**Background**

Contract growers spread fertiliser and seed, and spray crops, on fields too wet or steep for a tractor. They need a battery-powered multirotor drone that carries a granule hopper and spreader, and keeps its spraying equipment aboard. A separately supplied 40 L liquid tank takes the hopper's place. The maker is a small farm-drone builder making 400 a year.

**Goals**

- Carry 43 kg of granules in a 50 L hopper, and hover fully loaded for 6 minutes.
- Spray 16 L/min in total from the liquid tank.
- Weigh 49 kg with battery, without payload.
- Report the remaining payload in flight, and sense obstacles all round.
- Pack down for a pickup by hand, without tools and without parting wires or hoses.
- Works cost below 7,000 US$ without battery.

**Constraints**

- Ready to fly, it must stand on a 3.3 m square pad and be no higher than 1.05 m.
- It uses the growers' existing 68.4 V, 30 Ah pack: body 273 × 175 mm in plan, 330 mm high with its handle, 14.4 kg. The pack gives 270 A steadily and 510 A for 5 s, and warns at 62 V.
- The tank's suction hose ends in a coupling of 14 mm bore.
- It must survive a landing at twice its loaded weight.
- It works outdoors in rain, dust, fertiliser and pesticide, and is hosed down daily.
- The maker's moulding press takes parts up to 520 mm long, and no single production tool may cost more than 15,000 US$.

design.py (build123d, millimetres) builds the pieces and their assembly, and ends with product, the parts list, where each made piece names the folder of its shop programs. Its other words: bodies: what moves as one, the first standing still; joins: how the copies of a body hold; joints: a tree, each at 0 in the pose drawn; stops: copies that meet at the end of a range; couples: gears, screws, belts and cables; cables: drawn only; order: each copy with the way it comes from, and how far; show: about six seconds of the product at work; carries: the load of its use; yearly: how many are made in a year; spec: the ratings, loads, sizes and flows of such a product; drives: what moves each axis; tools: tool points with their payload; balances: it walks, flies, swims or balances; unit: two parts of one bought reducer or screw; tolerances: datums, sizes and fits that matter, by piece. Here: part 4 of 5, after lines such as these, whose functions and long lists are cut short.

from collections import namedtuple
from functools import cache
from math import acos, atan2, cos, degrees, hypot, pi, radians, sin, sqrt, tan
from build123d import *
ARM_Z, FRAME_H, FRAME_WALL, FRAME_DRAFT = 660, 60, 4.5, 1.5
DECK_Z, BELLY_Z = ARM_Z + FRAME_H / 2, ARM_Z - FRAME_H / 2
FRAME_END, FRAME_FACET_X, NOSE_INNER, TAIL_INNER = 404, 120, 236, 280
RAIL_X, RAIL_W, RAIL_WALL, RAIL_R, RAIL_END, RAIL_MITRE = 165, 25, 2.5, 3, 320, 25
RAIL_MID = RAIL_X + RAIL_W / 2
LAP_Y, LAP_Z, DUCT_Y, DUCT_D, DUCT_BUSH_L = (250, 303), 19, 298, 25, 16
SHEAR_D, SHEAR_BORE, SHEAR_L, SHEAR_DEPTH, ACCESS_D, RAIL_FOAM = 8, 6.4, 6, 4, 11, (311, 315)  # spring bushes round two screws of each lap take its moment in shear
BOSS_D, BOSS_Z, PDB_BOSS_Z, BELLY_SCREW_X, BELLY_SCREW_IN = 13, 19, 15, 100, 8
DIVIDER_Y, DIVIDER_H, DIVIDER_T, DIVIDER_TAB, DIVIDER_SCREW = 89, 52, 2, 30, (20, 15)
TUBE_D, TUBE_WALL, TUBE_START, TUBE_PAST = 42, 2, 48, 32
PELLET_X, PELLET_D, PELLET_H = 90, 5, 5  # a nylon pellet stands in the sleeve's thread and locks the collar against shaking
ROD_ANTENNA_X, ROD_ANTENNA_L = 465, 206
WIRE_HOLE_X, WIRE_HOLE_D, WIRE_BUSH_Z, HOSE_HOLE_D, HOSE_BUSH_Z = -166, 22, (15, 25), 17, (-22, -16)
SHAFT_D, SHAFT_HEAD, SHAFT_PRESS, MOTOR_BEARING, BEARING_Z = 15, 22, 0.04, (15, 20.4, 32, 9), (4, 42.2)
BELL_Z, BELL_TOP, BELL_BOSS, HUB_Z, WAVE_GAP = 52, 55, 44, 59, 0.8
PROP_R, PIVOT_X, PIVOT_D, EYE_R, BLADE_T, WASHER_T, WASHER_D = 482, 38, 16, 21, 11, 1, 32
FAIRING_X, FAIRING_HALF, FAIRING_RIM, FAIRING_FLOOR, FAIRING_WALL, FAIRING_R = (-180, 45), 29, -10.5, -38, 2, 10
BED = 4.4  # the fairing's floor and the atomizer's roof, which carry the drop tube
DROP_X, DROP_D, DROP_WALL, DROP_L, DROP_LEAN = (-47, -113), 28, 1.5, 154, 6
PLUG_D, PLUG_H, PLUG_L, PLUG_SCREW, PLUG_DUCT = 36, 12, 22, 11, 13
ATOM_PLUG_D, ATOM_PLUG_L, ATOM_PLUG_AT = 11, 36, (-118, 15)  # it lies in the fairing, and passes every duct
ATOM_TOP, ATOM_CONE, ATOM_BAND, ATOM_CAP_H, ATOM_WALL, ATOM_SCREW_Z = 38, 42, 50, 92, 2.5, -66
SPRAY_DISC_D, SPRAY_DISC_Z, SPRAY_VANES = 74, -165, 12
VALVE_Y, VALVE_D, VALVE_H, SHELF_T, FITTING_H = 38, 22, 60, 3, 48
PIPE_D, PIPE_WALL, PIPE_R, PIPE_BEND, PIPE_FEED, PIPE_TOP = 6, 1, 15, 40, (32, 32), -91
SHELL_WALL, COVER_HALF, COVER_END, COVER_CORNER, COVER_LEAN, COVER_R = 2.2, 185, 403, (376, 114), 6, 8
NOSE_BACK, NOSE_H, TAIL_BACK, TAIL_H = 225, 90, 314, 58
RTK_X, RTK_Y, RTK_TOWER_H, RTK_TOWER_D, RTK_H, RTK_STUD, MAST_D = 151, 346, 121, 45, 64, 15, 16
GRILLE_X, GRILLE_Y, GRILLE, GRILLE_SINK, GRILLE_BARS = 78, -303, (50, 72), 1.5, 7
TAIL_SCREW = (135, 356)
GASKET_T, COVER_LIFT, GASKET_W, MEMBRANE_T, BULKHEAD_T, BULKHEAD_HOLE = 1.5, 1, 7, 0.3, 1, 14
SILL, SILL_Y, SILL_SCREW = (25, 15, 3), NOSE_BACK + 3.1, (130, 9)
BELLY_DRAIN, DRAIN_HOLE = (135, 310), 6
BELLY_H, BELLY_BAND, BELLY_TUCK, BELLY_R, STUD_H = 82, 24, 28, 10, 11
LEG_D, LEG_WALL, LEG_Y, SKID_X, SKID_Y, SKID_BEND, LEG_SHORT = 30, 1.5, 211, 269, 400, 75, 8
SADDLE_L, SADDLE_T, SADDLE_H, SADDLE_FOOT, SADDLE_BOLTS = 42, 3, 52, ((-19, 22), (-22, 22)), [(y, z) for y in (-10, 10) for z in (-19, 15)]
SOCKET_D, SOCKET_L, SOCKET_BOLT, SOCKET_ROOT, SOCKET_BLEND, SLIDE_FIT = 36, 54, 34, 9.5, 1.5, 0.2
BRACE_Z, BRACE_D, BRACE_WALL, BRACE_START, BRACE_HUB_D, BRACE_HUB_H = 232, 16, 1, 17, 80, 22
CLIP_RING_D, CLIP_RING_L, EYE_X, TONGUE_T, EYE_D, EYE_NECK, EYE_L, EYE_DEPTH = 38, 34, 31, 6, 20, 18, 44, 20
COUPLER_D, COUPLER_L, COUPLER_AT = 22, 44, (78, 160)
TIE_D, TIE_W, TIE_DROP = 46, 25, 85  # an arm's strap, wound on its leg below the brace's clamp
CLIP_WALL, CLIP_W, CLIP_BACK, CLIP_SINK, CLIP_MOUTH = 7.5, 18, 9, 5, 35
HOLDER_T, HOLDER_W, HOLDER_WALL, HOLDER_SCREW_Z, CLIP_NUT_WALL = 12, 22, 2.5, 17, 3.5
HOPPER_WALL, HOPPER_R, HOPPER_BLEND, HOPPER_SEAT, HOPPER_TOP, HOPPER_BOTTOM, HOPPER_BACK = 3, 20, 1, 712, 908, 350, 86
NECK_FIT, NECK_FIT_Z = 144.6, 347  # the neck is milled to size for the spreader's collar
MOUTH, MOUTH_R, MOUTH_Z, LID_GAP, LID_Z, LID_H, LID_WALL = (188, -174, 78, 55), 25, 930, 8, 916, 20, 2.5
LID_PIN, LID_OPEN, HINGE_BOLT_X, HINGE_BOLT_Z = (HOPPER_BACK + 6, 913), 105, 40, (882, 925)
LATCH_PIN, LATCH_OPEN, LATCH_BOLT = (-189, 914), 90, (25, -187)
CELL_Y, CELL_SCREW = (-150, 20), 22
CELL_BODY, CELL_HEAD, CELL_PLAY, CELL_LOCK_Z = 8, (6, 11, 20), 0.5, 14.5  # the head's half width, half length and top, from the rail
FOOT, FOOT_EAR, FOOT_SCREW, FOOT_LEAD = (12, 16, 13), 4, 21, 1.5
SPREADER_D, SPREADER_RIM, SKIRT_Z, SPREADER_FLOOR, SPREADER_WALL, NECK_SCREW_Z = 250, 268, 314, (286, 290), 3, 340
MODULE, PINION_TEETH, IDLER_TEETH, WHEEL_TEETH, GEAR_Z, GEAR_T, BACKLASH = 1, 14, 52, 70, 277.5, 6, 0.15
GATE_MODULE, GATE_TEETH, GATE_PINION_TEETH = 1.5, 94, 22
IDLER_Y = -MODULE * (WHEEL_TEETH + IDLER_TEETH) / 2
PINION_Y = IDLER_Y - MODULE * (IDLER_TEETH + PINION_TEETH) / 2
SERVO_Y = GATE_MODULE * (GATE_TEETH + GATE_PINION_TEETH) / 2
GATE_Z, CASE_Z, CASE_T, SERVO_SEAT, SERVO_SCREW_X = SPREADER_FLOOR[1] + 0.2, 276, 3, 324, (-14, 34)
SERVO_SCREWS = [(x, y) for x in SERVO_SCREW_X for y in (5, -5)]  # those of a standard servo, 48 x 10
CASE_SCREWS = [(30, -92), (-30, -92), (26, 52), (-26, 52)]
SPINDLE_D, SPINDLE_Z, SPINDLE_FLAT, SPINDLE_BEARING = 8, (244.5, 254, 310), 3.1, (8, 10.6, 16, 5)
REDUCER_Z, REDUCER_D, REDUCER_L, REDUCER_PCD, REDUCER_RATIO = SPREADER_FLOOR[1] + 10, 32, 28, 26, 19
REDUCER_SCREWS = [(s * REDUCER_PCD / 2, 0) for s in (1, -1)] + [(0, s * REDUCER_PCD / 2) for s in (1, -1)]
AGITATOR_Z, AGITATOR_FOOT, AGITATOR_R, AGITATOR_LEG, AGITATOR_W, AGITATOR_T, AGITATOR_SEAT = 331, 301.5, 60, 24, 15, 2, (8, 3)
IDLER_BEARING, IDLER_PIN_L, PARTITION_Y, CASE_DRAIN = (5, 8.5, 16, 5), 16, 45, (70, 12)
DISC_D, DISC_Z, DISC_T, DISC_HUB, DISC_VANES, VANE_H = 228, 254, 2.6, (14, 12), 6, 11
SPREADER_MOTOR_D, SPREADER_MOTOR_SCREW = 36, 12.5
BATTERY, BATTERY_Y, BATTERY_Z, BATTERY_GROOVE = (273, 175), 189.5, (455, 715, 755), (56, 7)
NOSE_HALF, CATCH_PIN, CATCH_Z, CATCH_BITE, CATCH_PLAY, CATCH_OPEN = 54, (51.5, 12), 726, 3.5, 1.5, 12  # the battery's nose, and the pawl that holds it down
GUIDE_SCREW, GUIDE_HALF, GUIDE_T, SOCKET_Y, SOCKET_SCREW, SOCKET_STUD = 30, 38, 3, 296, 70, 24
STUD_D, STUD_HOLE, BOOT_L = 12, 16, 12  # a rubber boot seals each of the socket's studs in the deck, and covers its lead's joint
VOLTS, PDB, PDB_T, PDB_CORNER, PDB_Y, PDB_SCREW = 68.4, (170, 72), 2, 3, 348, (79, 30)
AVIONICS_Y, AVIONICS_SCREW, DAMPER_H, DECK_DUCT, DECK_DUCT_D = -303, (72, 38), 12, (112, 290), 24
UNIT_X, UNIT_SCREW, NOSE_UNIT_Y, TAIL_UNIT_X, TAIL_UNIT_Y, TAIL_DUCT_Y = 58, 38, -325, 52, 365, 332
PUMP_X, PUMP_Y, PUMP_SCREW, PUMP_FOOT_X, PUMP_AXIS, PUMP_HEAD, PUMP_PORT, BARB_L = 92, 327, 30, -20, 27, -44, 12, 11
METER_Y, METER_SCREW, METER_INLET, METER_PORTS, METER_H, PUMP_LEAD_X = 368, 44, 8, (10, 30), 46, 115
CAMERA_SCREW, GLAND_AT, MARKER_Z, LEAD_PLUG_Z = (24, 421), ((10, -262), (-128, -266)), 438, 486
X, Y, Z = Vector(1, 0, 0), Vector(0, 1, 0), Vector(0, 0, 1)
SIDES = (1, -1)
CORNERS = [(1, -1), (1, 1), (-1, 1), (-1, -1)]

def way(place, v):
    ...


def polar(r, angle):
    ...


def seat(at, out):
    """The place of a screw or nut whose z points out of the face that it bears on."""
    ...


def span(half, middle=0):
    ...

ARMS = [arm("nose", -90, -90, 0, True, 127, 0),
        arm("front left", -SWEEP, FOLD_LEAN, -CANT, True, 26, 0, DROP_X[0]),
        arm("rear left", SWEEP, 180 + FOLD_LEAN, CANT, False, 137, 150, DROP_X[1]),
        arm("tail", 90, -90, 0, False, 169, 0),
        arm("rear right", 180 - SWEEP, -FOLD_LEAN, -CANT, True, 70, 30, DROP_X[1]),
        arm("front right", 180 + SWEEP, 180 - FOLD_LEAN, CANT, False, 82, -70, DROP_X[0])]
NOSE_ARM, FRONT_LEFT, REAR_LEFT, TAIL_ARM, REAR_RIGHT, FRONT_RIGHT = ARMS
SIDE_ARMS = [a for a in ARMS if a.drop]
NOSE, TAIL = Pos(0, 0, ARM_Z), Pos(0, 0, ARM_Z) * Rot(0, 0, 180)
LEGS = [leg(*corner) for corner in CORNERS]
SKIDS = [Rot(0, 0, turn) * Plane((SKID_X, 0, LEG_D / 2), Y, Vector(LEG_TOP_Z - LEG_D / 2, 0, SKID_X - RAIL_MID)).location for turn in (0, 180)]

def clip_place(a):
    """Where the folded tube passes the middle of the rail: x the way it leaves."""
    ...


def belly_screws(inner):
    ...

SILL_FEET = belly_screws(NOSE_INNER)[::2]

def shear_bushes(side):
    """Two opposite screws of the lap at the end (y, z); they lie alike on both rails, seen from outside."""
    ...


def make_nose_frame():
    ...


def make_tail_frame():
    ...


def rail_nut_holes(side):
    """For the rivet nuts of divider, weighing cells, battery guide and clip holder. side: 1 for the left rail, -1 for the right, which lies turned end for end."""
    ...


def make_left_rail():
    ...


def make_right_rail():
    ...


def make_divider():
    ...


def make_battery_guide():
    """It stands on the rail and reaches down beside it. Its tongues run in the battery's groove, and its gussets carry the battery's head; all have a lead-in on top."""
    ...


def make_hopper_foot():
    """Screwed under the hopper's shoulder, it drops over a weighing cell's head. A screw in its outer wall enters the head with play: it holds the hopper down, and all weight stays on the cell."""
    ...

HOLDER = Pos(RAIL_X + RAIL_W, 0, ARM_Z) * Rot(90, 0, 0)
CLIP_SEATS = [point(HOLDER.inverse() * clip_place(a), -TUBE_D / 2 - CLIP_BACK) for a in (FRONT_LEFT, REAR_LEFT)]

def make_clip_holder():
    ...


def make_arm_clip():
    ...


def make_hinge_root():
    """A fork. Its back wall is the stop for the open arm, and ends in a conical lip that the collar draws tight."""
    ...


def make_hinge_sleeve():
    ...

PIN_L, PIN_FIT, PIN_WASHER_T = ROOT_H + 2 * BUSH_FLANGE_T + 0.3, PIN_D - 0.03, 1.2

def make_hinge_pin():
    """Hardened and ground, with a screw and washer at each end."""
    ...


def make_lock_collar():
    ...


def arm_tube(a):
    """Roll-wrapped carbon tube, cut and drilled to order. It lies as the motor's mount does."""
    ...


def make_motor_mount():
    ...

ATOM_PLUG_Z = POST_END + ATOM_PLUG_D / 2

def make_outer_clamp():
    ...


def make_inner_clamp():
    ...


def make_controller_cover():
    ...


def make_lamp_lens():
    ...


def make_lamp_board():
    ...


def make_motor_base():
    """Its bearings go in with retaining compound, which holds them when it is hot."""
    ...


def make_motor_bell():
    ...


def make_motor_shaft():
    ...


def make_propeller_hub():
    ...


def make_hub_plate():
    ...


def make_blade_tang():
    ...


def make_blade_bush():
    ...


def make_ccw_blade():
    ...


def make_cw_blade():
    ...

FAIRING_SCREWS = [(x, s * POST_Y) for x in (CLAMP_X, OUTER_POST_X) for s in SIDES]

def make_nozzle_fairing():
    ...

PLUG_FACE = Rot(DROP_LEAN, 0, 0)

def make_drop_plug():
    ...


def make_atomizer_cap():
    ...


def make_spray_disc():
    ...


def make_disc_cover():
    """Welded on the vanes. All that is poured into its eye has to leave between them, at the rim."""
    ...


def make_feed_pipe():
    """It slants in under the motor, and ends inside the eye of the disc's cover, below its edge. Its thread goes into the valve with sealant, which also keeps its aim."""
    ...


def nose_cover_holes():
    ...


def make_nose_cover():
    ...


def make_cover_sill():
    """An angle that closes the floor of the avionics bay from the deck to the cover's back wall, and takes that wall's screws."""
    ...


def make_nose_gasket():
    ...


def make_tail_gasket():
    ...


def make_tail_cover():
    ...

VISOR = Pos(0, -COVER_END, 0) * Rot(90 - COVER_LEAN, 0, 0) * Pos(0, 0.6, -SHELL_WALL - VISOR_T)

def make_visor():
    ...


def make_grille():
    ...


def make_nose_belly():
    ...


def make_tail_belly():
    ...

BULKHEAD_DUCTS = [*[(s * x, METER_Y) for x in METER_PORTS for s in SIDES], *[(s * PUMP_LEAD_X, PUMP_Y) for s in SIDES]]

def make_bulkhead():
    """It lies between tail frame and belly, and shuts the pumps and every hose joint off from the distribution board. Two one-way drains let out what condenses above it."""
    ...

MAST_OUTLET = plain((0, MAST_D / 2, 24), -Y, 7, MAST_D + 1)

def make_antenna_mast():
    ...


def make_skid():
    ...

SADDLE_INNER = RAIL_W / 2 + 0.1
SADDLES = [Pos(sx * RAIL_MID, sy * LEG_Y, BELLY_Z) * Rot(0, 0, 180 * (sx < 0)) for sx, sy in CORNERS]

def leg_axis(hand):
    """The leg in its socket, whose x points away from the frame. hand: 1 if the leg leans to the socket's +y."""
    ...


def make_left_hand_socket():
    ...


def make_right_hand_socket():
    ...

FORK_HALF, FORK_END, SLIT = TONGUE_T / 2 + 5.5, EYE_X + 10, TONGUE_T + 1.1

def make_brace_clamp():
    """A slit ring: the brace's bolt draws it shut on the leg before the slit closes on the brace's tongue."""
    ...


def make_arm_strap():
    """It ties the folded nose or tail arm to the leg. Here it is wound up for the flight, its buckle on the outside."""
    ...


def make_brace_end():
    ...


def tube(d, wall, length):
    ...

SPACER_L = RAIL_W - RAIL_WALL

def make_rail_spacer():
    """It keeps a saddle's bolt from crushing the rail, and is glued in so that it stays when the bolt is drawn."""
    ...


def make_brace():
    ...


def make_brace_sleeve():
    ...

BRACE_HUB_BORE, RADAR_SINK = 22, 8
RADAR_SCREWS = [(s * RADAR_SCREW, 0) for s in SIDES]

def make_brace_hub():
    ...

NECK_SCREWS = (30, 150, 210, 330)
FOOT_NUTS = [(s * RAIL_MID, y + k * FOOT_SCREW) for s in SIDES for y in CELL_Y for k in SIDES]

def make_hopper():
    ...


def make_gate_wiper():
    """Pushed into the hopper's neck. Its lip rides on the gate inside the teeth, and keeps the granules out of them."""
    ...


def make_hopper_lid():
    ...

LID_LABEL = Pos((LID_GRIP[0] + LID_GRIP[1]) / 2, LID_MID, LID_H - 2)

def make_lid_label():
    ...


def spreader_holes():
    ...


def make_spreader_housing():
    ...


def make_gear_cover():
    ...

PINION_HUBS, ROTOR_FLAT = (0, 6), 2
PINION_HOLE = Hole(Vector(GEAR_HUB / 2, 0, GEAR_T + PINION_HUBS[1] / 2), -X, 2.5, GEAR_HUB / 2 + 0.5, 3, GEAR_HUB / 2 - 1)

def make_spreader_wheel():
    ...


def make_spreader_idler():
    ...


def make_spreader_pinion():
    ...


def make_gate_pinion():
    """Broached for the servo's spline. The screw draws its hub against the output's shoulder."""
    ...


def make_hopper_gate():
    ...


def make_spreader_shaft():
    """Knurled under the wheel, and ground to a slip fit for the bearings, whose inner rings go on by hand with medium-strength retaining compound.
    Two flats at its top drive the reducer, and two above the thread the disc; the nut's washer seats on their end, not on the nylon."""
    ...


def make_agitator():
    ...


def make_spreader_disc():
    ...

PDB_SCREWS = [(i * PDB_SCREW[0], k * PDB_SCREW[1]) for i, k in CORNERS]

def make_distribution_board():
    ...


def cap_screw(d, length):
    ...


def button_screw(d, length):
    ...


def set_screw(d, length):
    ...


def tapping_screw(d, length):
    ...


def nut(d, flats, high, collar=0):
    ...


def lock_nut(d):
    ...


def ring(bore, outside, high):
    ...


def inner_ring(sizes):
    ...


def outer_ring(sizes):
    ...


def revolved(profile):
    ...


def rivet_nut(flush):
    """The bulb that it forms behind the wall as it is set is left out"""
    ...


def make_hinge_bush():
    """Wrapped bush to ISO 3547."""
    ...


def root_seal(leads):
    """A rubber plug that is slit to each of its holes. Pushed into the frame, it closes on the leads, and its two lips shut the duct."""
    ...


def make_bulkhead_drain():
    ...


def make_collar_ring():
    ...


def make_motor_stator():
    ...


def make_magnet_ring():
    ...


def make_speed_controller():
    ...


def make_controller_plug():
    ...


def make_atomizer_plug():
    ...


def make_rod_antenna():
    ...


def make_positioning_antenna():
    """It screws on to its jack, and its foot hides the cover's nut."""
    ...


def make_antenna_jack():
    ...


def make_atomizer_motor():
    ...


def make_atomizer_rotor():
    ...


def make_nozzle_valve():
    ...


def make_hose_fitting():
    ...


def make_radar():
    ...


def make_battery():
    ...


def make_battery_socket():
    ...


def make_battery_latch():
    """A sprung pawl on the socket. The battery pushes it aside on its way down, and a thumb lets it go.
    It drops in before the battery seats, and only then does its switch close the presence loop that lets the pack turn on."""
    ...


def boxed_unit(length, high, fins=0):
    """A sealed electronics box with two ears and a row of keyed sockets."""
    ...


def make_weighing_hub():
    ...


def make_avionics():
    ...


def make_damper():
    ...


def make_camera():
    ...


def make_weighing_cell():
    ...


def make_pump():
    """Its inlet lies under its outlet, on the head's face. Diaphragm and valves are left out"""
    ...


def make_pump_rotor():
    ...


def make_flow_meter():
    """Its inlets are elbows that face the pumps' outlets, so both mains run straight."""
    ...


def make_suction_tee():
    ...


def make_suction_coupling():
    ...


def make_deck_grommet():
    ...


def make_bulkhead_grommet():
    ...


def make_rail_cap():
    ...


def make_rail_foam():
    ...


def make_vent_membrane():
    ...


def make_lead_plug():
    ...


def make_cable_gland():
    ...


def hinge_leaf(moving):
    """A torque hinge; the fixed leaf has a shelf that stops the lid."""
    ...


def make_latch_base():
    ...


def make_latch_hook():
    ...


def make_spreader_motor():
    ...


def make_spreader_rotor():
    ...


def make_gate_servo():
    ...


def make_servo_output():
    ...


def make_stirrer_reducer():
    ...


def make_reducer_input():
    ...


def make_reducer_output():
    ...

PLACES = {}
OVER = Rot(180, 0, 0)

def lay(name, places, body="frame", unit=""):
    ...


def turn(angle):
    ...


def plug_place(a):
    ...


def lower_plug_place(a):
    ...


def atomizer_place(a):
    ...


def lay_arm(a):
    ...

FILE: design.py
def lay_atomizer(a):
    unit, limb, disc = a.name, f"{a.name} arm", f"{a.name} atomizer"
    plug, head = plug_place(a), atomizer_place(a)
    lay("Nozzle fairing", a.head, limb, unit)
    lay("Hose bush", a.head * Pos(WIRE_HOLE_X, 0, HOSE_BUSH_Z[0]), limb, unit)
    lay("Atomizer plug", a.head * seat((*ATOM_PLUG_AT, ATOM_PLUG_Z), X), limb, unit)
    lay("Fairing screw", [a.head * Pos(x, y, FAIRING_FLOOR) * OVER for x, y in FAIRING_SCREWS], limb, unit)
    lay("Drop plug", [plug, lower_plug_place(a)], limb, unit)
    lay("Plug screw", [*[plug * PLUG_FACE * Pos(s * PLUG_SCREW, 0, BED) for s in SIDES], *[head * Pos(s * PLUG_SCREW, 0, -BED) * OVER for s in SIDES]], limb, unit)
    lay("Drop tube", plug * Pos(0, 0, -PLUG_H - DROP_L), limb, unit)
    lay("Atomizer cap", head, limb, unit)
    lay("Atomizer motor", head, limb, unit)
    lay("Atomizer screw", [head * seat((s * (ATOM_BAND / 2 - 0.25), 0, ATOM_SCREW_Z), s * X) for s in SIDES], limb, unit)
    valve = head * Pos(0, VALVE_Y, SHELF_T - ATOM_CAP_H)
    lay("Nozzle valve", valve, limb, unit)
    lay("Valve nut", valve * Pos(0, 0, -SHELF_T) * turn(180) * OVER, limb, unit)
    lay("Hose fitting", valve * Pos(0, 0, VALVE_H), limb, unit)
    lay("Feed pipe", head * Pos(0, VALVE_Y, PIPE_TOP), limb, unit)
    lay("Atomizer rotor", head, disc, unit)
    lay("Spray disc", head * Pos(0, 0, SPRAY_DISC_Z), disc, unit)
    lay("Disc cover", head * Pos(0, 0, SPRAY_DISC_Z), disc, unit)
    lay("Spray disc screw", head * Pos(0, 0, SPRAY_DISC_Z) * OVER, disc, unit)
    if a.drop == DROP_X[0]:
        lay("Rod antenna", a.head * Pos(ROD_ANTENNA_X - a.length, 0, 0), limb, unit)


def tube_name(a):
    return f"{a.name.capitalize()} tube" if a.drop else "Short tube"


def seal_name(a):
    return {DROP_X[0]: "Front root seal", DROP_X[1]: "Rear root seal", None: "End root seal"}[a.drop]


def blade_name(a):
    return "Clockwise blade" if a.clockwise else "Anticlockwise blade"


DECK, BELLY = Pos(0, 0, DECK_Z), Pos(0, 0, BELLY_Z)
COVER, BULKHEAD = DECK * Pos(0, 0, COVER_LIFT), BELLY * Pos(0, 0, -BULKHEAD_T)
BOARD = Pos(0, PDB_Y, ARM_Z + PDB_BOSS_Z) * Rot(0, 180, 0)
AVIONICS = DECK * Pos(0, AVIONICS_Y, DAMPER_H)
STUD_Z = BELLY_Z - BELLY_H + SHELL_WALL + STUD_H
WET_STUD_Z = STUD_Z - BULKHEAD_T
PUMPS = [turn(180 * (s < 0)) * Pos(PUMP_X, s * PUMP_Y, WET_STUD_Z) for s in SIDES]
RADIO, PAYLOAD = [Pos(s * UNIT_X, NOSE_UNIT_Y, STUD_Z) for s in SIDES]
CONVERTER, CELL_HUB = [DECK * Pos(s * TAIL_UNIT_X, TAIL_UNIT_Y, 0) * turn(180) for s in SIDES]


def lay_frame():
    lay("Nose frame", NOSE)
    lay("Tail frame", TAIL)
    lay("Duct bush", [seat((s * (RAIL_X + RAIL_WALL + 0.5), y, ARM_Z), -s * X) for y in span(DUCT_Y) for s in SIDES])
    lay("Divider", Pos(0, DIVIDER_Y, ARM_Z))
    for s in SIDES:
        side, unit = turn(180 * (s < 0)), "left" if s > 0 else "right"
        rail = side * Pos(RAIL_MID, 0, ARM_Z)
        lay(f"{unit.capitalize()} rail", rail)
        lay("Rail nut", [rail * seat(h.at, -h.along) for h in rail_nut_holes(s)], unit=unit)
        lay("Rail spacer", [rail * seat((RAIL_W / 2 - SPACER_L, k * LEG_Y + y, z), X) for k in SIDES for y, z in SADDLE_BOLTS], unit=unit)
        lay("Rail screw", [side * seat((RAIL_X + RAIL_WALL, i * y, ARM_Z + k * LAP_Z), X) for bushed in (False, True) for y in LAP_Y for i, k in CORNERS
                           if ((y, k * LAP_Z) in shear_bushes(i)) == bushed], unit=unit)
        lay("Rail cap", [rail * seat((RAIL_W / 2, i * y, k * LAP_Z), X) for y in LAP_Y for i, k in CORNERS], unit=unit)
        for k in SIDES:
            lay("Shear bush", [rail * seat((-RAIL_W / 2 - SHEAR_DEPTH, k * y, z), X) for y, z in shear_bushes(k)], unit="tail" if k == s else "nose")
            lay("Rail foam", rail * Plane((0, k * RAIL_FOAM[0], 0), X, k * Y).location, unit=unit)
        lay("Divider screw", [seat((s * (RAIL_X - DIVIDER_T), DIVIDER_Y + DIVIDER_SCREW[0], ARM_Z + k * DIVIDER_SCREW[1]), -s * X) for k in SIDES])
        lay("Battery guide", DECK * Pos(s * RAIL_MID, BATTERY_Y, 0) * side)
        lay("Guide screw", [DECK * Pos(s * RAIL_MID, BATTERY_Y + k * GUIDE_SCREW, GUIDE_T) for k in SIDES])
        lay("Weighing cell", [DECK * Pos(s * RAIL_MID, y, 0) for y in CELL_Y])
        lay("Cell screw", [DECK * Pos(s * RAIL_MID, y + k * CELL_SCREW, 3) for y in CELL_Y for k in SIDES])
        lay("Clip holder", side * HOLDER)
        lay("Holder screw", [side * HOLDER * seat((HOLDER_T, k * HOLDER_SCREW_Z, 0), X) for k in SIDES])
        lay("Clip nut", [side * HOLDER * Plane(at - X * CLIP_NUT_WALL, Z, -X).location for at in CLIP_SEATS])
        lay("Antenna mast", DECK * Pos(s * RTK_X, -RTK_Y, 0))
        lay("Mast grommet", DECK * Pos(s * RTK_X, -RTK_Y, 0) * seat(MAST_OUTLET.at - Y * 3, Y))
        for name in ("Antenna jack", "Cover nut", "Positioning antenna"):
            lay(name, COVER * Pos(s * RTK_X, -RTK_Y, RTK_TOWER_H))
        lay("Vent membrane", COVER * Pos(s * GRILLE_X, GRILLE_Y, NOSE_H - GRILLE_SINK - MEMBRANE_T))
        lay("Grille", COVER * Pos(s * GRILLE_X, GRILLE_Y, NOSE_H - GRILLE_SINK))
        lay("Visor", side * COVER * VISOR, unit="nose" if s > 0 else "tail")
        lay("Camera", side * BELLY)
        lay("Camera screw", [side * BELLY * Pos(k * CAMERA_SCREW[0], -CAMERA_SCREW[1], -3) * OVER for k in SIDES])
        lay("Belly screw", [side * (BELLY if s > 0 else BULKHEAD) * Pos(x, y, -SHELL_WALL) * OVER for x, y in belly_screws(NOSE_INNER if s > 0 else TAIL_INNER)])
        lay("Tail cover screw", COVER * Pos(s * TAIL_SCREW[0], TAIL_SCREW[1], SHELL_WALL))
        lay("Socket screw", DECK * Pos(s * SOCKET_SCREW, SOCKET_Y, 6))
        lay("Socket boot", DECK * Pos(s * SOCKET_STUD, SOCKET_Y, -BOOT_L))
        lay("Bulkhead drain", BELLY * Pos(s * BELLY_DRAIN[0], BELLY_DRAIN[1], 0))
    for a in SIDE_ARMS:
        lay("Arm clip", clip_place(a), unit=a.name)
        lay("Clip screw", clip_place(a) * seat((-TUBE_D / 2 - CLIP_SINK, 0, 0), X), unit=a.name)
    lay("Deck grommet", [DECK * Pos(s * DECK_DUCT[0], y, 0) for y in (-DECK_DUCT[1], TAIL_DUCT_Y) for s in SIDES])
    lay("Nose gasket", DECK)
    lay("Tail gasket", DECK * turn(180))
    lay("Cover sill", DECK * Pos(0, -SILL_Y, 0) * turn(180))
    lay("Sill screw", [DECK * Pos(x, y, SILL[2]) for x, y in SILL_FEET])
    lay("Nose cover", COVER)
    lay("Nose cover screw", [COVER * seat(h.at, -h.along) for h in nose_cover_holes()])
    lay("Tail cover", COVER * turn(180))
    lay("Nose belly", BELLY)
    lay("Bulkhead", BULKHEAD)
    lay("Bulkhead grommet", [BELLY * Pos(*at) for at in BULKHEAD_DUCTS])
    lay("Tail belly", BULKHEAD * turn(180))
    lay("Battery", Pos(0, BATTERY_Y, 0))
    lay("Battery socket", DECK * Pos(0, SOCKET_Y, 0))
    lay("Battery latch", DECK * Pos(0, SOCKET_Y, 0), "battery latch")
    lay("Distribution board", BOARD)
    lay("Board screw", [BOARD * Pos(x, y, PDB_T) for x, y in PDB_SCREWS])
    lay("Avionics module", AVIONICS)
    lay("Damper", [AVIONICS * Pos(i * AVIONICS_SCREW[0], k * AVIONICS_SCREW[1], -DAMPER_H) for i, k in CORNERS])
    lay("Avionics screw", [AVIONICS * Pos(i * AVIONICS_SCREW[0], k * AVIONICS_SCREW[1], 3) for i, k in CORNERS])
    lay("Converter", CONVERTER)
    lay("Weighing hub", CELL_HUB)
    lay("Deck unit screw", [unit * Pos(s * UNIT_SCREW, 0, 3) for unit in (CONVERTER, CELL_HUB) for s in SIDES])
    lay("Radio", RADIO)
    lay("Payload driver", PAYLOAD)
    lay("Belly unit screw", [unit * Pos(s * UNIT_SCREW, 0, 3) for unit in (RADIO, PAYLOAD) for s in SIDES], unit="nose")
    for name, pump in zip(("left", "right"), PUMPS):
        lay("Pump", pump, unit=name)
        lay("Pump rotor", pump * Pos(0, 0, PUMP_AXIS), f"{name} pump rotor", name)
        lay("Belly unit screw", [pump * Pos(PUMP_FOOT_X, s * PUMP_SCREW, 3) for s in SIDES], unit="tail")
    lay("Flow meter", Pos(0, METER_Y, WET_STUD_Z))
    lay("Belly unit screw", [Pos(s * METER_SCREW, METER_Y, WET_STUD_Z + 3) for s in SIDES], unit="tail")
    lay("Suction coupling", BULKHEAD * Pos(0, PUMP_Y, -BELLY_H))
    lay("Suction tee", BULKHEAD * Pos(0, PUMP_Y, SHELL_WALL - BELLY_H))
    lay("Cable gland", [BELLY * Pos(*at, -BELLY_H) * OVER for at in GLAND_AT])
    lay("Gland nut", [BELLY * Pos(*at, SHELL_WALL - BELLY_H) for at in GLAND_AT])
    lay("Cable marker", Pos(*GLAND_AT[0], MARKER_Z))
    lay("Payload plug", Pos(*GLAND_AT[0], LEAD_PLUG_Z))


LEG_SOCKETS = {1: "Left-hand leg socket", -1: "Right-hand leg socket"}

def lay_gear():
    for unit, place in zip(("left", "right"), SKIDS):
        lay("Skid", place, unit=unit)
    for (sx, sy), each, saddle in zip(CORNERS, LEGS, SADDLES):
        unit = "left" if sx > 0 else "right"
        lay(LEG_SOCKETS[sx * sy], saddle, unit=unit)
        lay("Saddle bolt", [saddle * seat((SADDLE_INNER + SADDLE_T, y, z + FRAME_H / 2), X) for y, z in SADDLE_BOLTS])
        lay("Saddle nut", [saddle * seat((-SADDLE_INNER - SADDLE_T, y, z + FRAME_H / 2), -X) for y, z in SADDLE_BOLTS])
        out = 1 if way(each.socket, Y).X * sx > 0 else -1
        lay("Leg bolt", each.socket * seat((0, out * SOCKET_D / 2, SOCKET_BOLT), out * Y), unit=unit)
        lay("Leg nut", each.socket * seat((0, -out * SOCKET_D / 2, SOCKET_BOLT), -out * Y), unit=unit)
        lay("Brace clamp", each.clamp, unit=unit)
        if sx * sy < 0:  # left front and right rear: the radar's lead runs down the right front leg
            lay("Arm strap", each.clamp * Pos(0, 0, -TIE_DROP), unit=unit)
        lay("Brace bolt", each.clamp * seat((EYE_X, FORK_HALF, 0), Y))
        lay("Brace nut", each.clamp * seat((EYE_X, -FORK_HALF, 0), -Y))
        lay("Brace end", each.brace)
        lay("Brace", each.brace * Pos(0, 0, EYE_L - EYE_DEPTH))
        if sx < 0:
            lay("Brace sleeve", [each.brace * Pos(0, 0, z) for z in COUPLER_AT])
    lay("Brace hub", Pos(0, 0, BRACE_Z))
    lay("Radar", Pos(0, 0, BRACE_Z - BRACE_HUB_H / 2))
    lay("Radar screw", [Pos(x, y, BRACE_Z + BRACE_HUB_H / 2 - RADAR_SINK) for x, y in RADAR_SCREWS])


def lay_hopper():
    low, floor = SPREADER_FLOOR
    for name in ("Hopper", "Gate wiper", "Lid hinge base", "Latch base", "Spreader housing"):
        lay(name, Pos())
    lay("Hopper foot", [Pos(s * RAIL_MID, y, HOPPER_SEAT) for s in SIDES for y in CELL_Y])
    lay("Foot nut", [Pos(*at, HOPPER_SEAT) * OVER for at in FOOT_NUTS])
    lay("Foot screw", [Pos(*at, HOPPER_SEAT - FOOT_EAR) * OVER for at in FOOT_NUTS])
    lay("Hopper lock screw", [seat((s * (RAIL_MID + FOOT[0]), y, DECK_Z + CELL_LOCK_Z), s * X) for s in SIDES for y in CELL_Y])
    lay("Hopper lid", Pos(0, 0, LID_Z), "lid")
    lay("Lid label", Pos(0, 0, LID_Z) * LID_LABEL, "lid")
    lay("Lid hinge leaf", Pos(), "lid")
    lay("Latch hook", Pos(), "latch")
    for body, bolt, z, wall in zip(("frame", "lid"), ("Hopper bolt", "Lid bolt"), HINGE_BOLT_Z, (HOPPER_WALL, LID_WALL + 0.2)):
        lay(bolt, [seat((s * HINGE_BOLT_X, HOPPER_BACK + 2, z), Y) for s in SIDES], body, body)
        lay("Lid nut", [seat((s * HINGE_BOLT_X, HOPPER_BACK - wall, z), -Y) for s in SIDES], body, body)
    lay("Hopper bolt", [Pos(s * LATCH_BOLT[0], LATCH_BOLT[1], HOPPER_TOP + 2) for s in SIDES], unit="latch")
    lay("Lid nut", [Pos(s * LATCH_BOLT[0], LATCH_BOLT[1], HOPPER_TOP - HOPPER_WALL) * OVER for s in SIDES], unit="latch")
    lay("Neck screw", [seat(h.at, -h.along) for h in spreader_holes()])
    lay("Neck nut", [seat((*polar(NECK_FIT / 2, a), NECK_SCREW_Z), polar(1, a)) for a in NECK_SCREWS])
    lay("Gear cover", Pos(0, 0, CASE_Z))
    lay("Gear cover screw", [Pos(x, y, CASE_Z - CASE_T) * OVER for x, y in CASE_SCREWS])
    seats = [Pos(0, 0, z) for z in (low, CASE_Z - SPINDLE_BEARING[3])]
    lay("Spreader bearing outer ring", seats)
    lay("Spreader bearing inner ring", seats, "spreader disc")
    reducer = Pos(0, 0, REDUCER_Z)
    lay("Stirrer reducer", reducer)
    lay("Reducer screw", [Pos(*at, low) * OVER for at in REDUCER_SCREWS])
    lay("Reducer input", reducer, "spreader disc")
    lay("Reducer output", reducer, "stirrer")
    lay("Spreader shaft", Pos(), "spreader disc")
    lay("Spreader wheel", Pos(0, 0, GEAR_Z), "spreader disc")
    lay("Spreader disc", Pos(0, 0, DISC_Z), "spreader disc")
    lay("Disc washer", Pos(0, 0, DISC_Z) * OVER, "spreader disc")
    lay("Disc nut", Pos(0, 0, DISC_Z - 1.6) * OVER, "spreader disc")
    lay("Agitator", Pos(0, 0, AGITATOR_FOOT), "stirrer")
    lay("Agitator washer", Pos(0, 0, AGITATOR_Z + AGITATOR_T), "stirrer")
    lay("Agitator screw", Pos(0, 0, AGITATOR_Z + AGITATOR_T + 1), "stirrer")
    lay("Idler pin", Pos(0, IDLER_Y, floor - 0.5 - IDLER_PIN_L))
    lay("Idler bearing inner ring", Pos(0, IDLER_Y, GEAR_Z))
    lay("Idler bearing outer ring", Pos(0, IDLER_Y, GEAR_Z), "spreader idler")
    lay("Spreader idler", Pos(0, IDLER_Y, GEAR_Z), "spreader idler")
    lay("Spreader motor", Pos(0, PINION_Y, floor))
    lay("Spreader motor screw", [Pos(s * SPREADER_MOTOR_SCREW, PINION_Y, low) * OVER for s in SIDES])
    lay("Spreader rotor", Pos(0, PINION_Y, floor), "spreader rotor")
    lay("Spreader pinion", Pos(0, PINION_Y, GEAR_Z), "spreader rotor")
    lay("Pinion screw", seat((ROTOR_FLAT + 3, PINION_Y, GEAR_Z + PINION_HOLE.at.Z), X), "spreader rotor")
    lay("Hopper gate", Pos(0, 0, GATE_Z), "gate")
    lay("Gate servo", Pos(0, SERVO_Y, SERVO_SEAT))
    lay("Servo screw", [Pos(x, SERVO_Y + y, SERVO_SEAT + 2.5) for x, y in SERVO_SCREWS])
    output = Pos(0, SERVO_Y, GATE_Z) * turn(180 / GATE_PINION_TEETH)
    lay("Servo output", output, "gate pinion")
    lay("Gate pinion", output, "gate pinion")
    lay("Gate pinion washer", output * OVER, "gate pinion")
    lay("Gate pinion screw", output * OVER * Pos(0, 0, 0.8), "gate pinion")


lay_frame()
lay_gear()
lay_hopper()
for each in ARMS:
    lay_arm(each)
for each in SIDE_ARMS:
    lay_atomizer(each)


def copies(name, piece):
    return [copy.place * piece for copy in PLACES[name]]


if __name__ == "__main__":
    assembly = Compound(children=[
        *copies("Nose frame", make_nose_frame()),  # Nose frame
        *copies("Tail frame", make_tail_frame()),  # Tail frame
        *copies("Left rail", make_left_rail()),  # Left rail
        *copies("Right rail", make_right_rail()),  # Right rail
        *copies("Rail screw", button_screw(6, 16)),  # Rail screw
        *copies("Shear bush", ring(SHEAR_BORE, SHEAR_D + 0.04, SHEAR_L)),  # Shear bush
        *copies("Rail cap", make_rail_cap()),  # Rail cap
        *copies("Rail foam", make_rail_foam()),  # Rail foam
        *copies("Rail nut", rivet_nut(True)),  # Rail nut
        *copies("Rail spacer", make_rail_spacer()),  # Rail spacer
        *copies("Duct bush", ring(DUCT_D - 2.4, DUCT_D + 0.3, DUCT_BUSH_L)),  # Duct bush
        *copies("Divider", make_divider()),  # Divider
        *copies("Divider screw", button_screw(4, 12)),  # Divider screw
        *copies("Battery guide", make_battery_guide()),  # Battery guide
        *copies("Guide screw", button_screw(4, 12)),  # Guide screw
        *copies("Weighing cell", make_weighing_cell()),  # Weighing cell
        *copies("Cell screw", button_screw(4, 12)),  # Cell screw
        *copies("Clip holder", make_clip_holder()),  # Clip holder
        *copies("Holder screw", button_screw(4, 20)),  # Holder screw
        *copies("Arm clip", make_arm_clip()),  # Arm clip
        *copies("Clip screw", button_screw(4, 16)),  # Clip screw
        *copies("Clip nut", lock_nut(4)),  # Clip nut
        *copies("End root seal", root_seal(3)),  # End root seal
        *copies("Rear root seal", root_seal(5)),  # Rear root seal
        *copies("Front root seal", root_seal(6)),  # Front root seal
        *copies("Hinge root", make_hinge_root()),  # Hinge root
        *copies("Root screw", cap_screw(6, 20)),  # Root screw
        *copies("Hinge bush", make_hinge_bush()),  # Hinge bush
        *copies("Hinge pin", make_hinge_pin()),  # Hinge pin
        *copies("Pin washer", ring(5.3, 15, PIN_WASHER_T)),  # Pin washer
        *copies("Pin screw", button_screw(5, 8)),  # Pin screw
        *copies("Hinge sleeve", make_hinge_sleeve()),  # Hinge sleeve
        *copies("Lock collar", make_lock_collar()),  # Lock collar
        *copies("Collar ring", make_collar_ring()),  # Collar ring
        *copies("Tube screw", button_screw(5, 8)),  # Tube screw
        *copies("Locking pellet", revolved([(0, -PELLET_H), (PELLET_D / 2 + 0.04, -PELLET_H), (PELLET_D / 2 + 0.04, 0), (0, 0)])),  # Locking pellet
        *copies("Short tube", arm_tube(NOSE_ARM)),  # Short tube
        *copies("Front left tube", arm_tube(FRONT_LEFT)),  # Front left tube
        *copies("Rear left tube", arm_tube(REAR_LEFT)),  # Rear left tube
        *copies("Rear right tube", arm_tube(REAR_RIGHT)),  # Rear right tube
        *copies("Front right tube", arm_tube(FRONT_RIGHT)),  # Front right tube
        *copies("Wire bush", ring(WIRE_HOLE_D - 2.4, WIRE_HOLE_D + 0.3, WIRE_BUSH_Z[1] - WIRE_BUSH_Z[0])),  # Wire bush
        *copies("Hose bush", ring(HOSE_HOLE_D - 2, HOSE_HOLE_D + 0.3, HOSE_BUSH_Z[1] - HOSE_BUSH_Z[0])),  # Hose bush
        *copies("Motor mount", make_motor_mount()),  # Motor mount
        *copies("Outer clamp", make_outer_clamp()),  # Outer clamp
        *copies("Inner clamp", make_inner_clamp()),  # Inner clamp
        *copies("Clamp screw", cap_screw(4, 25)),  # Clamp screw
        *copies("Lamp lens", make_lamp_lens()),  # Lamp lens
        *copies("Lamp board", make_lamp_board()),  # Lamp board
        *copies("Speed controller", make_speed_controller()),  # Speed controller
        *copies("Controller plug", make_controller_plug()),  # Controller plug
        *copies("Controller cover", make_controller_cover()),  # Controller cover
        *copies("Controller screw", cap_screw(3, 12)),  # Controller screw
        *copies("Motor base", make_motor_base()),  # Motor base
        *copies("Motor screw", cap_screw(5, 12)),  # Motor screw
        *copies("Motor stator", make_motor_stator()),  # Motor stator
        *copies("Magnet ring", make_magnet_ring()),  # Magnet ring
        *copies("Motor bearing outer ring", outer_ring(MOTOR_BEARING)),  # Motor bearing outer ring
        *copies("Motor bearing inner ring", inner_ring(MOTOR_BEARING)),  # Motor bearing inner ring
        *copies("Motor bell", make_motor_bell()),  # Motor bell
        *copies("Motor shaft", make_motor_shaft()),  # Motor shaft
        *copies("Wave washer", ring(15.2, 20.2, WAVE_GAP)),  # Wave washer
        *copies("Retaining washer", ring(6.4, 18, 1.6)),  # Retaining washer
        *copies("Retaining screw", button_screw(6, 12)),  # Retaining screw
        *copies("Propeller hub", make_propeller_hub()),  # Propeller hub
        *copies("Hub plate", make_hub_plate()),  # Hub plate
        *copies("Hub screw", button_screw(4, 30)),  # Hub screw
        *copies("Clockwise blade", make_cw_blade()),  # Clockwise blade
        *copies("Anticlockwise blade", make_ccw_blade()),  # Anticlockwise blade
        *copies("Blade bush", make_blade_bush()),  # Blade bush
        *copies("Blade tang", make_blade_tang()),  # Blade tang
        *copies("Blade washer", ring(PIVOT_D + 0.2, WASHER_D, WASHER_T)),  # Blade washer
        *copies("Blade spring", ring(PIVOT_D + 0.4, WASHER_D - 2, WAVE_GAP)),  # Blade spring
        *copies("Blade bolt", button_screw(8, 20)),  # Blade bolt
        *copies("Nozzle fairing", make_nozzle_fairing()),  # Nozzle fairing
        *copies("Fairing screw", button_screw(4, 12)),  # Fairing screw
        *copies("Drop plug", make_drop_plug()),  # Drop plug
        *copies("Plug screw", button_screw(4, 10)),  # Plug screw
        *copies("Drop tube", tube(DROP_D, DROP_WALL, DROP_L)),  # Drop tube
        *copies("Atomizer cap", make_atomizer_cap()),  # Atomizer cap
        *copies("Atomizer motor", make_atomizer_motor()),  # Atomizer motor
        *copies("Atomizer rotor", make_atomizer_rotor()),  # Atomizer rotor
        *copies("Atomizer plug", make_atomizer_plug()),  # Atomizer plug
        *copies("Atomizer screw", button_screw(3, 8)),  # Atomizer screw
        *copies("Nozzle valve", make_nozzle_valve()),  # Nozzle valve
        *copies("Valve nut", nut(12, 18, 6)),  # Valve nut
        *copies("Hose fitting", make_hose_fitting()),  # Hose fitting
        *copies("Feed pipe", make_feed_pipe()),  # Feed pipe
        *copies("Spray disc", make_spray_disc()),  # Spray disc
        *copies("Disc cover", make_disc_cover()),  # Disc cover
        *copies("Spray disc screw", button_screw(3, 8)),  # Spray disc screw
        *copies("Rod antenna", make_rod_antenna()),  # Rod antenna
        *copies("Deck grommet", make_deck_grommet()),  # Deck grommet
        *copies("Nose gasket", make_nose_gasket()),  # Nose gasket
        *copies("Tail gasket", make_tail_gasket()),  # Tail gasket
        *copies("Cover sill", make_cover_sill()),  # Cover sill
        *copies("Sill screw", button_screw(4, 10)),  # Sill screw
        *copies("Nose cover", make_nose_cover()),  # Nose cover
        *copies("Nose cover screw", button_screw(4, 8)),  # Nose cover screw
        *copies("Tail cover", make_tail_cover()),  # Tail cover
        *copies("Tail cover screw", button_screw(4, 12)),  # Tail cover screw
        *copies("Visor", make_visor()),  # Visor
        *copies("Grille", make_grille()),  # Grille
        *copies("Vent membrane", make_vent_membrane()),  # Vent membrane
        *copies("Antenna mast", make_antenna_mast()),  # Antenna mast
        *copies("Mast grommet", ring(4.4, MAST_OUTLET.d + 0.2, 4)),  # Mast grommet
        *copies("Antenna jack", make_antenna_jack()),  # Antenna jack
        *copies("Cover nut", nut(12, 18, 6)),  # Cover nut
        *copies("Positioning antenna", make_positioning_antenna()),  # Positioning antenna
        *copies("Nose belly", make_nose_belly()),  # Nose belly
        *copies("Bulkhead", make_bulkhead()),  # Bulkhead
        *copies("Bulkhead grommet", make_bulkhead_grommet()),  # Bulkhead grommet
        *copies("Bulkhead drain", make_bulkhead_drain()),  # Bulkhead drain
        *copies("Tail belly", make_tail_belly()),  # Tail belly
        *copies("Belly screw", button_screw(4, 10)),  # Belly screw
        *copies("Camera", make_camera()),  # Camera
        *copies("Camera screw", button_screw(4, 10)),  # Camera screw
        *copies("Battery", make_battery()),  # Battery
        *copies("Battery socket", make_battery_socket()),  # Battery socket
        *copies("Battery latch", make_battery_latch()),  # Battery latch
        *copies("Socket screw", cap_screw(4, 16)),  # Socket screw
        *copies("Socket boot", ring(STUD_D - 0.2, STUD_HOLE + 0.3, BOOT_L)),  # Socket boot
        *copies("Distribution board", make_distribution_board()),  # Distribution board
        *copies("Board screw", button_screw(4, 10)),  # Board screw
        *copies("Avionics module", make_avionics()),  # Avionics module
        *copies("Damper", make_damper()),  # Damper
        *copies("Avionics screw", button_screw(4, 8)),  # Avionics screw
        *copies("Converter", boxed_unit(40, 20, 8)),  # Converter
        *copies("Weighing hub", make_weighing_hub()),  # Weighing hub
        *copies("Deck unit screw", button_screw(4, 10)),  # Deck unit screw
        *copies("Radio", boxed_unit(70, 24, 8)),  # Radio
        *copies("Payload driver", boxed_unit(70, 30, 8)),  # Payload driver
        *copies("Belly unit screw", tapping_screw(3.5, 13)),  # Belly unit screw
        *copies("Pump", make_pump()),  # Pump
        *copies("Pump rotor", make_pump_rotor()),  # Pump rotor
        *copies("Flow meter", make_flow_meter()),  # Flow meter
        *copies("Suction coupling", make_suction_coupling()),  # Suction coupling
        *copies("Suction tee", make_suction_tee()),  # Suction tee
        *copies("Cable gland", make_cable_gland()),  # Cable gland
        *copies("Gland nut", nut(12, 18, 6)),  # Gland nut
        *copies("Cable marker", tube(9, 1.5, 42)),  # Cable marker
        *copies("Payload plug", make_lead_plug()),  # Payload plug
        *copies("Skid", make_skid()),  # Skid
        *copies("Left-hand leg socket", make_left_hand_socket()),  # Left-hand leg socket
        *copies("Right-hand leg socket", make_right_hand_socket()),  # Right-hand leg socket
        *copies("Saddle bolt", button_screw(5, 40)),  # Saddle bolt
        *copies("Saddle nut", lock_nut(5)),  # Saddle nut
        *copies("Leg bolt", button_screw(5, 45)),  # Leg bolt
        *copies("Leg nut", lock_nut(5)),  # Leg nut
        *copies("Brace clamp", make_brace_clamp()),  # Brace clamp
        *copies("Arm strap", make_arm_strap()),  # Arm strap
        *copies("Brace bolt", cap_screw(5, 25)),  # Brace bolt
        *copies("Brace nut", lock_nut(5)),  # Brace nut
        *copies("Brace end", make_brace_end()),  # Brace end
        *copies("Brace", make_brace()),  # Brace
        *copies("Brace sleeve", make_brace_sleeve()),  # Brace sleeve
        *copies("Brace hub", make_brace_hub()),  # Brace hub
        *copies("Radar", make_radar()),  # Radar
        *copies("Radar screw", cap_screw(5, 20)),  # Radar screw
        *copies("Hopper", make_hopper()),  # Hopper
        *copies("Hopper foot", make_hopper_foot()),  # Hopper foot
        *copies("Foot nut", rivet_nut(True)),  # Foot nut
        *copies("Foot screw", button_screw(4, 12)),  # Foot screw
        *copies("Hopper lock screw", button_screw(5, 16)),  # Hopper lock screw
        *copies("Gate wiper", make_gate_wiper()),  # Gate wiper
        *copies("Hopper lid", make_hopper_lid()),  # Hopper lid
        *copies("Lid label", make_lid_label()),  # Lid label
        *copies("Lid hinge base", hinge_leaf(False)),  # Lid hinge base
        *copies("Lid hinge leaf", hinge_leaf(True)),  # Lid hinge leaf
        *copies("Latch base", make_latch_base()),  # Latch base
        *copies("Latch hook", make_latch_hook()),  # Latch hook
        *copies("Hopper bolt", button_screw(4, 12)),  # Hopper bolt
        *copies("Lid bolt", button_screw(4, 10)),  # Lid bolt
        *copies("Lid nut", lock_nut(4)),  # Lid nut
        *copies("Spreader housing", make_spreader_housing()),  # Spreader housing
        *copies("Neck screw", button_screw(4, 12)),  # Neck screw
        *copies("Neck nut", rivet_nut(False)),  # Neck nut
        *copies("Gear cover", make_gear_cover()),  # Gear cover
        *copies("Gear cover screw", tapping_screw(3.5, 13)),  # Gear cover screw
        *copies("Spreader bearing outer ring", outer_ring(SPINDLE_BEARING)),  # Spreader bearing outer ring
        *copies("Spreader bearing inner ring", inner_ring(SPINDLE_BEARING)),  # Spreader bearing inner ring
        *copies("Stirrer reducer", make_stirrer_reducer()),  # Stirrer reducer
        *copies("Reducer input", make_reducer_input()),  # Reducer input
        *copies("Reducer output", make_reducer_output()),  # Reducer output
        *copies("Reducer screw", button_screw(3, 20)),  # Reducer screw
        *copies("Spreader shaft", make_spreader_shaft()),  # Spreader shaft
        *copies("Spreader wheel", make_spreader_wheel()),  # Spreader wheel
        *copies("Spreader disc", make_spreader_disc()),  # Spreader disc
        *copies("Disc washer", ring(6.4, 12, 1.6)),  # Disc washer
        *copies("Disc nut", lock_nut(6)),  # Disc nut
        *copies("Agitator", make_agitator()),  # Agitator
        *copies("Agitator washer", ring(4.3, 12, 1)),  # Agitator washer
        *copies("Agitator screw", button_screw(4, 10)),  # Agitator screw
        *copies("Idler pin", revolved([(0, 0), (2.2, 0), (2.5, 0.8), (2.5, IDLER_PIN_L), (0, IDLER_PIN_L)])),  # Idler pin
        *copies("Idler bearing inner ring", inner_ring(IDLER_BEARING)),  # Idler bearing inner ring
        *copies("Idler bearing outer ring", outer_ring(IDLER_BEARING)),  # Idler bearing outer ring
        *copies("Spreader idler", make_spreader_idler()),  # Spreader idler
        *copies("Spreader motor", make_spreader_motor()),  # Spreader motor
        *copies("Spreader rotor", make_spreader_rotor()),  # Spreader rotor
        *copies("Spreader motor screw", button_screw(3, 8)),  # Spreader motor screw
        *copies("Spreader pinion", make_spreader_pinion()),  # Spreader pinion
        *copies("Pinion screw", set_screw(3, 3)),  # Pinion screw
        *copies("Hopper gate", make_hopper_gate()),  # Hopper gate
        *copies("Gate servo", make_gate_servo()),  # Gate servo
        *copies("Servo output", make_servo_output()),  # Servo output
        *copies("Servo screw", tapping_screw(2.9, 9.5)),  # Servo screw
        *copies("Gate pinion", make_gate_pinion()),  # Gate pinion
        *copies("Gate pinion washer", ring(3.2, 9, 0.8)),  # Gate pinion washer
        *copies("Gate pinion screw", button_screw(3, 6)),  # Gate pinion screw
    ])


# ---------------------------------------------------------------- The product

def numbered(name, unit=None):
    return [(f"{name}-{k + 1}", copy) for k, copy in enumerate(PLACES[name]) if unit is None or copy.unit == unit]


def one(name, unit=None, k=0):
    return numbered(name, unit)[k][0]


def join(name, other, how):
    """Each copy of name with the copy of other that is in its unit, or nearest to it."""
    nearest = lambda copy: min(numbered(other), key=lambda o: (bool(o[1].unit) and o[1].unit != copy.unit, (o[1].place.position - copy.place.position).length))[0]
    return [[label, nearest(copy), how] for label, copy in numbered(name)]


def put(name, toward=Z, travel=40, unit=None, which=slice(None), group=None, along=()):
    """Steps that bring copies in from a way in their own coordinates; those that come the same way share a step."""
    steps = {}
    for label, copy in numbered(name, unit)[which]:
        steps.setdefault(tuple(round(v, 5) + 0 for v in way(copy.place, toward)), []).append(label)
    return [{"put": [f"@{group}"] if group else [*labels, *along], "from": list(v), "travel": travel} for v, labels in steps.items()]


def first(*labels):
    return [{"put": list(labels)}]


def aside(group, *steps):
    return [{"group": group, "steps": [s for some in steps for s in some]}]


def bearing(name, toward, unit, k, travel=25):
    return put(f"{name} outer ring", toward, travel, unit, slice(k, k + 1), along=[one(f"{name} inner ring", unit, k)])


def arm_steps(a):
    u = a.name
    bell = aside(f"{u} bell", first(one("Motor bell", u)), put("Motor shaft", Z, 70, u), put("Magnet ring", -Z, 20, u), put("Wave washer", -Z, 60, u))
    motor = aside(f"{u} motor", first(one("Motor base", u)), bearing("Motor bearing", -Z, u, 0), bearing("Motor bearing", Z, u, 1), put("Motor stator", Z, 50, u), bell,
                  put("Motor bell", Z, 60, u, group=f"{u} bell"), put("Retaining washer", Z, 20, u), put("Retaining screw", Z, 30, u))
    head = aside(f"{u} head", first(one("Motor mount", u)), put("Speed controller", Z, 30, u), put("Controller plug", -Z, 30, u), put("Controller cover", Z, 40, u), put("Controller screw", Z, 30, u), motor,
                 put("Motor base", Z, 40, u, group=f"{u} motor"), put("Motor screw", Z, 40, u))
    lamp = aside(f"{u} lamp", first(one("Lamp lens", u)), put("Lamp board", -Z, 20, u))
    steps = [first(one("Hinge sleeve", u)), put("Locking pellet", Z, 10, u), put("Lock collar", Z, 50, u), put("Collar ring", Z, 15, u), put(tube_name(a), X, 70, u), put("Tube screw", Z, 20, u), put("Wire bush", Z, 15, u), put("Hose bush", -Z, 15, u), head,
             put("Motor mount", Z, 40, u, group=f"{u} head"), lamp, put("Lamp lens", Z, 30, u, group=f"{u} lamp"), put("Outer clamp", -Z, 40, u), put("Inner clamp", -Z, 40, u), put("Clamp screw", Z, 50, u)]
    if a.drop:
        motor = put("Atomizer motor", -Z, 60, u, along=[one("Atomizer rotor", u)])
        atomizer = aside(f"{u} atomizer head", first(one("Atomizer cap", u)), put("Drop plug", -Z, 20, u, slice(1, 2)), put("Plug screw", Z, 110, u, slice(2, 4)), motor, put("Atomizer screw", Z, 20, u),
                         put("Nozzle valve", Z, 100, u), put("Valve nut", Z, 70, u), put("Hose fitting", Z, 20, u), put("Feed pipe", -Z, 20, u),
                         aside(f"{u} disc", first(one("Spray disc", u)), put("Disc cover", Z, 15, u)), put("Spray disc", -Z, 25, u, group=f"{u} disc"), put("Spray disc screw", Z, 20, u))
        drop = aside(f"{u} drop", first(one("Nozzle fairing", u)), put("Drop plug", -Z, 20, u, slice(1)), put("Plug screw", Z, 50, u, slice(2)), put("Drop tube", -Z, 30, u), atomizer,
                     put("Drop tube", -Z, 30, u, group=f"{u} atomizer head"), [{"put": [one("Atomizer plug", u)], "from": list(way(a.head, Z)), "travel": 30}])
        steps += [drop, put("Nozzle fairing", -Z, 45, u, group=f"{u} drop"), put("Fairing screw", Z, 20, u), put("Rod antenna", -Z, 20, u)]
    return [*aside(f"{u} arm", *steps), *put("Hinge sleeve", X, 70, u, group=f"{u} arm"), *put("Hinge pin", Z, 80, u), *put("Pin washer", Z, 10, u), *put("Pin screw", Z, 20, u)]


def propeller_steps(a):
    u = a.name
    moulded = lambda k: aside(f"{u} blade {k + 1}", first(one("Blade tang", u, k)), put("Blade bush", Z, 15, u, slice(k, k + 1)), put(blade_name(a), X, 90, u, slice(k, k + 1)))
    blades = [[*moulded(k), *put(blade_name(a), Z, 25, u, slice(k, k + 1), f"{u} blade {k + 1}")] for k in (0, 1)]
    return [*aside(f"{u} propeller", first(one("Propeller hub", u)), put("Blade washer", Z, 20, u, slice(0, 4, 2)), *blades, put("Blade washer", Z, 20, u, slice(1, 4, 2)),
                   put("Blade spring", Z, 20, u), put("Hub plate", Z, 20, u), put("Blade bolt", Z, 30, u)), *put("Propeller hub", Z, 20, u, group=f"{u} propeller"), *put("Hub screw", Z, 40, u)]


def skid_steps(u):
    legs = [step for hand, name in LEG_SOCKETS.items() for step in put(name, -way(leg_axis(hand), Z), 60, u)]
    front, rear = [way(copy.place, Y) for _, copy in numbered("Brace clamp", u)]
    slits = front.cross(rear).normalized()
    rise = slits * (45 if slits.Z > 0 else -45)
    return [*aside(f"{u} skid", first(one("Skid", u)), put("Arm strap", Z, 550, u), put("Brace clamp", Z, 450, u), legs, put("Leg bolt", Z, 50, u), put("Leg nut", Z, 15, u)),
            {"put": [f"@{u} skid"], "path": [list(rise), [60 if u == "left" else -60, 0, 0]]}]


SPREADER_STEPS = aside(
    "spreader", first("Spreader housing-1"), bearing("Spreader bearing", -Z, None, 0), put("Hopper gate", Z, 55),
    put("Stirrer reducer", Z, 55, along=["Reducer input-1", "Reducer output-1"]), put("Reducer screw", Z, 35),
    aside("spreader motor", first("Spreader motor-1", "Spreader rotor-1"), put("Spreader pinion", -Z, 20), put("Pinion screw", Z, 20)),
    put("Spreader motor", Z, 80, group="spreader motor"), put("Spreader motor screw", Z, 30), put("Idler pin", -Z, 25),
    aside("spindle", first("Spreader shaft-1"), put("Spreader wheel", -Z, 45)), put("Spreader shaft", -Z, 90, group="spindle"),
    aside("idler", first("Spreader idler-1"), bearing("Idler bearing", -Z, None, 0, 10)), put("Spreader idler", -Z, 20, group="idler"),
    put("Gate servo", Z, 45, along=["Servo output-1"]), put("Servo screw", Z, 25), put("Gate pinion", -Z, 30), put("Gate pinion washer", Z, 30), put("Gate pinion screw", Z, 30),
    aside("gear cover", first("Gear cover-1"), bearing("Spreader bearing", Z, None, 1, 10)), put("Gear cover", -Z, 40, group="gear cover"), put("Gear cover screw", Z, 20),
    put("Spreader disc", -Z, 30), put("Disc washer", Z, 15), put("Disc nut", Z, 15), put("Agitator", Z, 55), put("Agitator washer", Z, 25), put("Agitator screw", Z, 30))

ORDER = [
    *aside("nose end", first("Nose frame-1"), put("Duct bush", -Z, 25, which=slice(2))),
    *aside("tail end", first("Tail frame-1"), put("Duct bush", -Z, 25, which=slice(2, 4))),
    *aside("right side", first("Right rail-1"), put("Rail foam", Z, 20, "right")),
    *first("Left rail-1"), *put("Rail foam", Z, 20, "left"), *put("Nose frame", -X, group="nose end"), *put("Tail frame", X, group="tail end"), *put("Right rail", X, 40, group="right side"),
    # Two screws hold each lap while the seats of its bushes are reamed through rail and frame together.
    *[step for u in ("left", "right") for step in put("Rail screw", Z, 40, u, slice(4))], *put("Shear bush", Z, 40),
    *[step for u in ("left", "right") for step in put("Rail screw", Z, 40, u, slice(4, 8))], *put("Rail cap", Z, 10),
    *put("Rail nut", Z, 15), *put("Rail spacer", Z, 30), *put("Divider", Z, 60), *put("Divider screw", Z, 20),
    *put("Weighing cell"), *put("Cell screw"),
    *put("Clip holder", X), *put("Holder screw"), *put("Clip nut", X), *put("Arm clip", X), *put("Clip screw", Z, 70),
    *[step for a in ARMS for step in put(seal_name(a), unit=a.name)], *put("Hinge root", X, 20), *put("Root screw", Z, 80), *put("Hinge bush", Z, 15),
    *put("Distribution board", Z, 60), *put("Board screw", Z, 60), *put("Socket boot", Z, 20), *put("Battery socket", along=["Battery latch-1"]), *put("Socket screw"), *put("Converter"), *put("Weighing hub"), *put("Deck unit screw"),
    *put("Deck grommet"), *put("Damper"), *put("Avionics module"), *put("Avionics screw", Z, 60), *put("Antenna mast"), *put("Mast grommet", Z, 10), *put("Antenna jack"), *put("Camera", -Z), *put("Camera screw", Z, 60),
    *[step for a in ARMS for step in arm_steps(a)],
    *put("Nose gasket", Z, 150), *put("Tail gasket", Z, 60), *put("Cover sill", Z, 20), *put("Sill screw"),

    *aside("nose cover", first("Nose cover-1"), put("Vent membrane", Z, 10), put("Grille", Z, 15), put("Visor", -Z, 20, "nose")), *put("Nose cover", Z, 150, group="nose cover"),
    *put("Nose cover screw", Z, 20), *put("Cover nut"), *put("Positioning antenna"),
    *aside("tail cover", first("Tail cover-1"), put("Visor", -Z, 20, "tail")), *put("Tail cover", Z, 70, group="tail cover"), *put("Tail cover screw", Z, 70),
    *aside("nose belly", first("Nose belly-1"), put("Cable gland"), put("Gland nut", Z, 90), put("Radio", Z, 80), put("Payload driver", Z, 80), put("Belly unit screw", Z, 90, "nose")),
    *put("Nose belly", -Z, 40, group="nose belly"),
    *aside("tail belly", first("Tail belly-1"), put("Suction coupling", -Z), put("Suction tee", Z, 90), *[put("Pump", Z, 80, u, along=[one("Pump rotor", u)]) for u in ("left", "right")],
           put("Flow meter", Z, 80), put("Belly unit screw", Z, 90, "tail"), aside("bulkhead", first("Bulkhead-1"), put("Bulkhead grommet", Z, 10), put("Bulkhead drain", Z, 15)), put("Bulkhead", Z, 20, group="bulkhead")),
    *put("Tail belly", -Z, 40, group="tail belly"), *put("Belly screw", Z, 100),
    *aside("hopper", first("Hopper-1"), put("Lid hinge base", Y, 20, along=["Lid hinge leaf-1"]), put("Hopper bolt", Z, 20, "frame"), put("Lid nut", Z, 15, "frame"),
           aside("lid", first("Hopper lid-1"), put("Lid nut", Z, 15, "lid"), put("Lid label", Z, 10)), put("Hopper lid", Z, 30, group="lid"), put("Lid bolt", Z, 20, "lid"),
           put("Neck nut", Z, 15), put("Gate wiper", -Z, 15), put("Foot nut", Z, 15), put("Hopper foot", -Z, 20), put("Foot screw", Z, 20),
           put("Latch base", -Y, 40, along=["Latch hook-1"]), put("Hopper bolt", Z, 40, "latch"),
           [{"put": [label], "path": [[0, 0, -150], [-copy.place.position.X, -copy.place.position.Y, 0], [0, 0, -500]]} for label, copy in numbered("Lid nut", "latch")]),
    *put("Hopper", Z, 520, group="hopper"), *put("Hopper lock screw", Z, 25), *SPREADER_STEPS, *put("Spreader housing", -Z, 70, group="spreader"), *put("Neck screw", Z, 25), *put("Payload plug", -Z, 20), *put("Cable marker", -Z, 20),
    *aside("landing gear", first("Brace hub-1"), put("Brace", -Z, 30), put("Brace sleeve", -Z, 200, which=slice(1, 4, 2)), put("Brace sleeve", -Z, 120, which=slice(0, 4, 2)), put("Brace end", -Z, 30),
           put("Radar", -Z, 20), put("Radar screw"), skid_steps("left"), skid_steps("right"), put("Brace bolt", Z, 30), put("Brace nut", Z, 15)),
    *put("Brace hub", -Z, 80, group="landing gear"), *put("Saddle bolt", Z, 50), *[{"put": [label], "path": [list(way(copy.place, Z) * 16), [0, 0, -160], [0, 2 * copy.place.position.Y, 0]]} for label, copy in numbered("Saddle nut")],
    *put("Battery guide", Z, 100), *put("Guide screw"), *[step for a in ARMS for step in propeller_steps(a)], put("Battery", Z, 500)[0] | {"aside": {"Battery latch-1": [CATCH_BITE + 0.5, 0, 0]}}]

JOINS = [*join("Hinge bush", "Hinge root", "press"), *join("Locking pellet", "Hinge sleeve", "press"), *[[one(tube_name(a), a.name), one("Hinge sleeve", a.name), "glue"] for a in ARMS],
         *[[one(name, a.name), one(tube_name(a), a.name), "clamp"] for a in ARMS for name in ("Motor mount", "Outer clamp", "Inner clamp")],
         *join("Lamp lens", "Motor mount", "glue"), *join("Lamp board", "Lamp lens", "glue"), *join("Speed controller", "Controller cover", "glue"),
         *join("Motor stator", "Motor base", "glue"), *join("Motor bearing outer ring", "Motor base", "press"), *join("Motor bearing inner ring", "Motor shaft", "press"),
         *join("Motor shaft", "Motor bell", "press"), *[pair for name in ("Deck grommet", "Duct bush") for pair in (*join(name, "Nose frame", "press")[:2], *join(name, "Tail frame", "press")[2:])],
         *[[one(seal_name(a), a.name), "Nose frame-1" if a.hinge.position.Y < 0 else "Tail frame-1", "press"] for a in ARMS], *join("Mast grommet", "Antenna mast", "press"),
         *join("Magnet ring", "Motor bell", "glue"), *join("Blade bush", "Blade tang", "press"),
         *[[one(blade_name(a), a.name, k), one(insert, a.name, k), "overmould"] for a in ARMS for k in (0, 1) for insert in ("Blade bush", "Blade tang")], *join("Drop plug", "Drop tube", "glue"), *join("Disc cover", "Spray disc", "weld"),
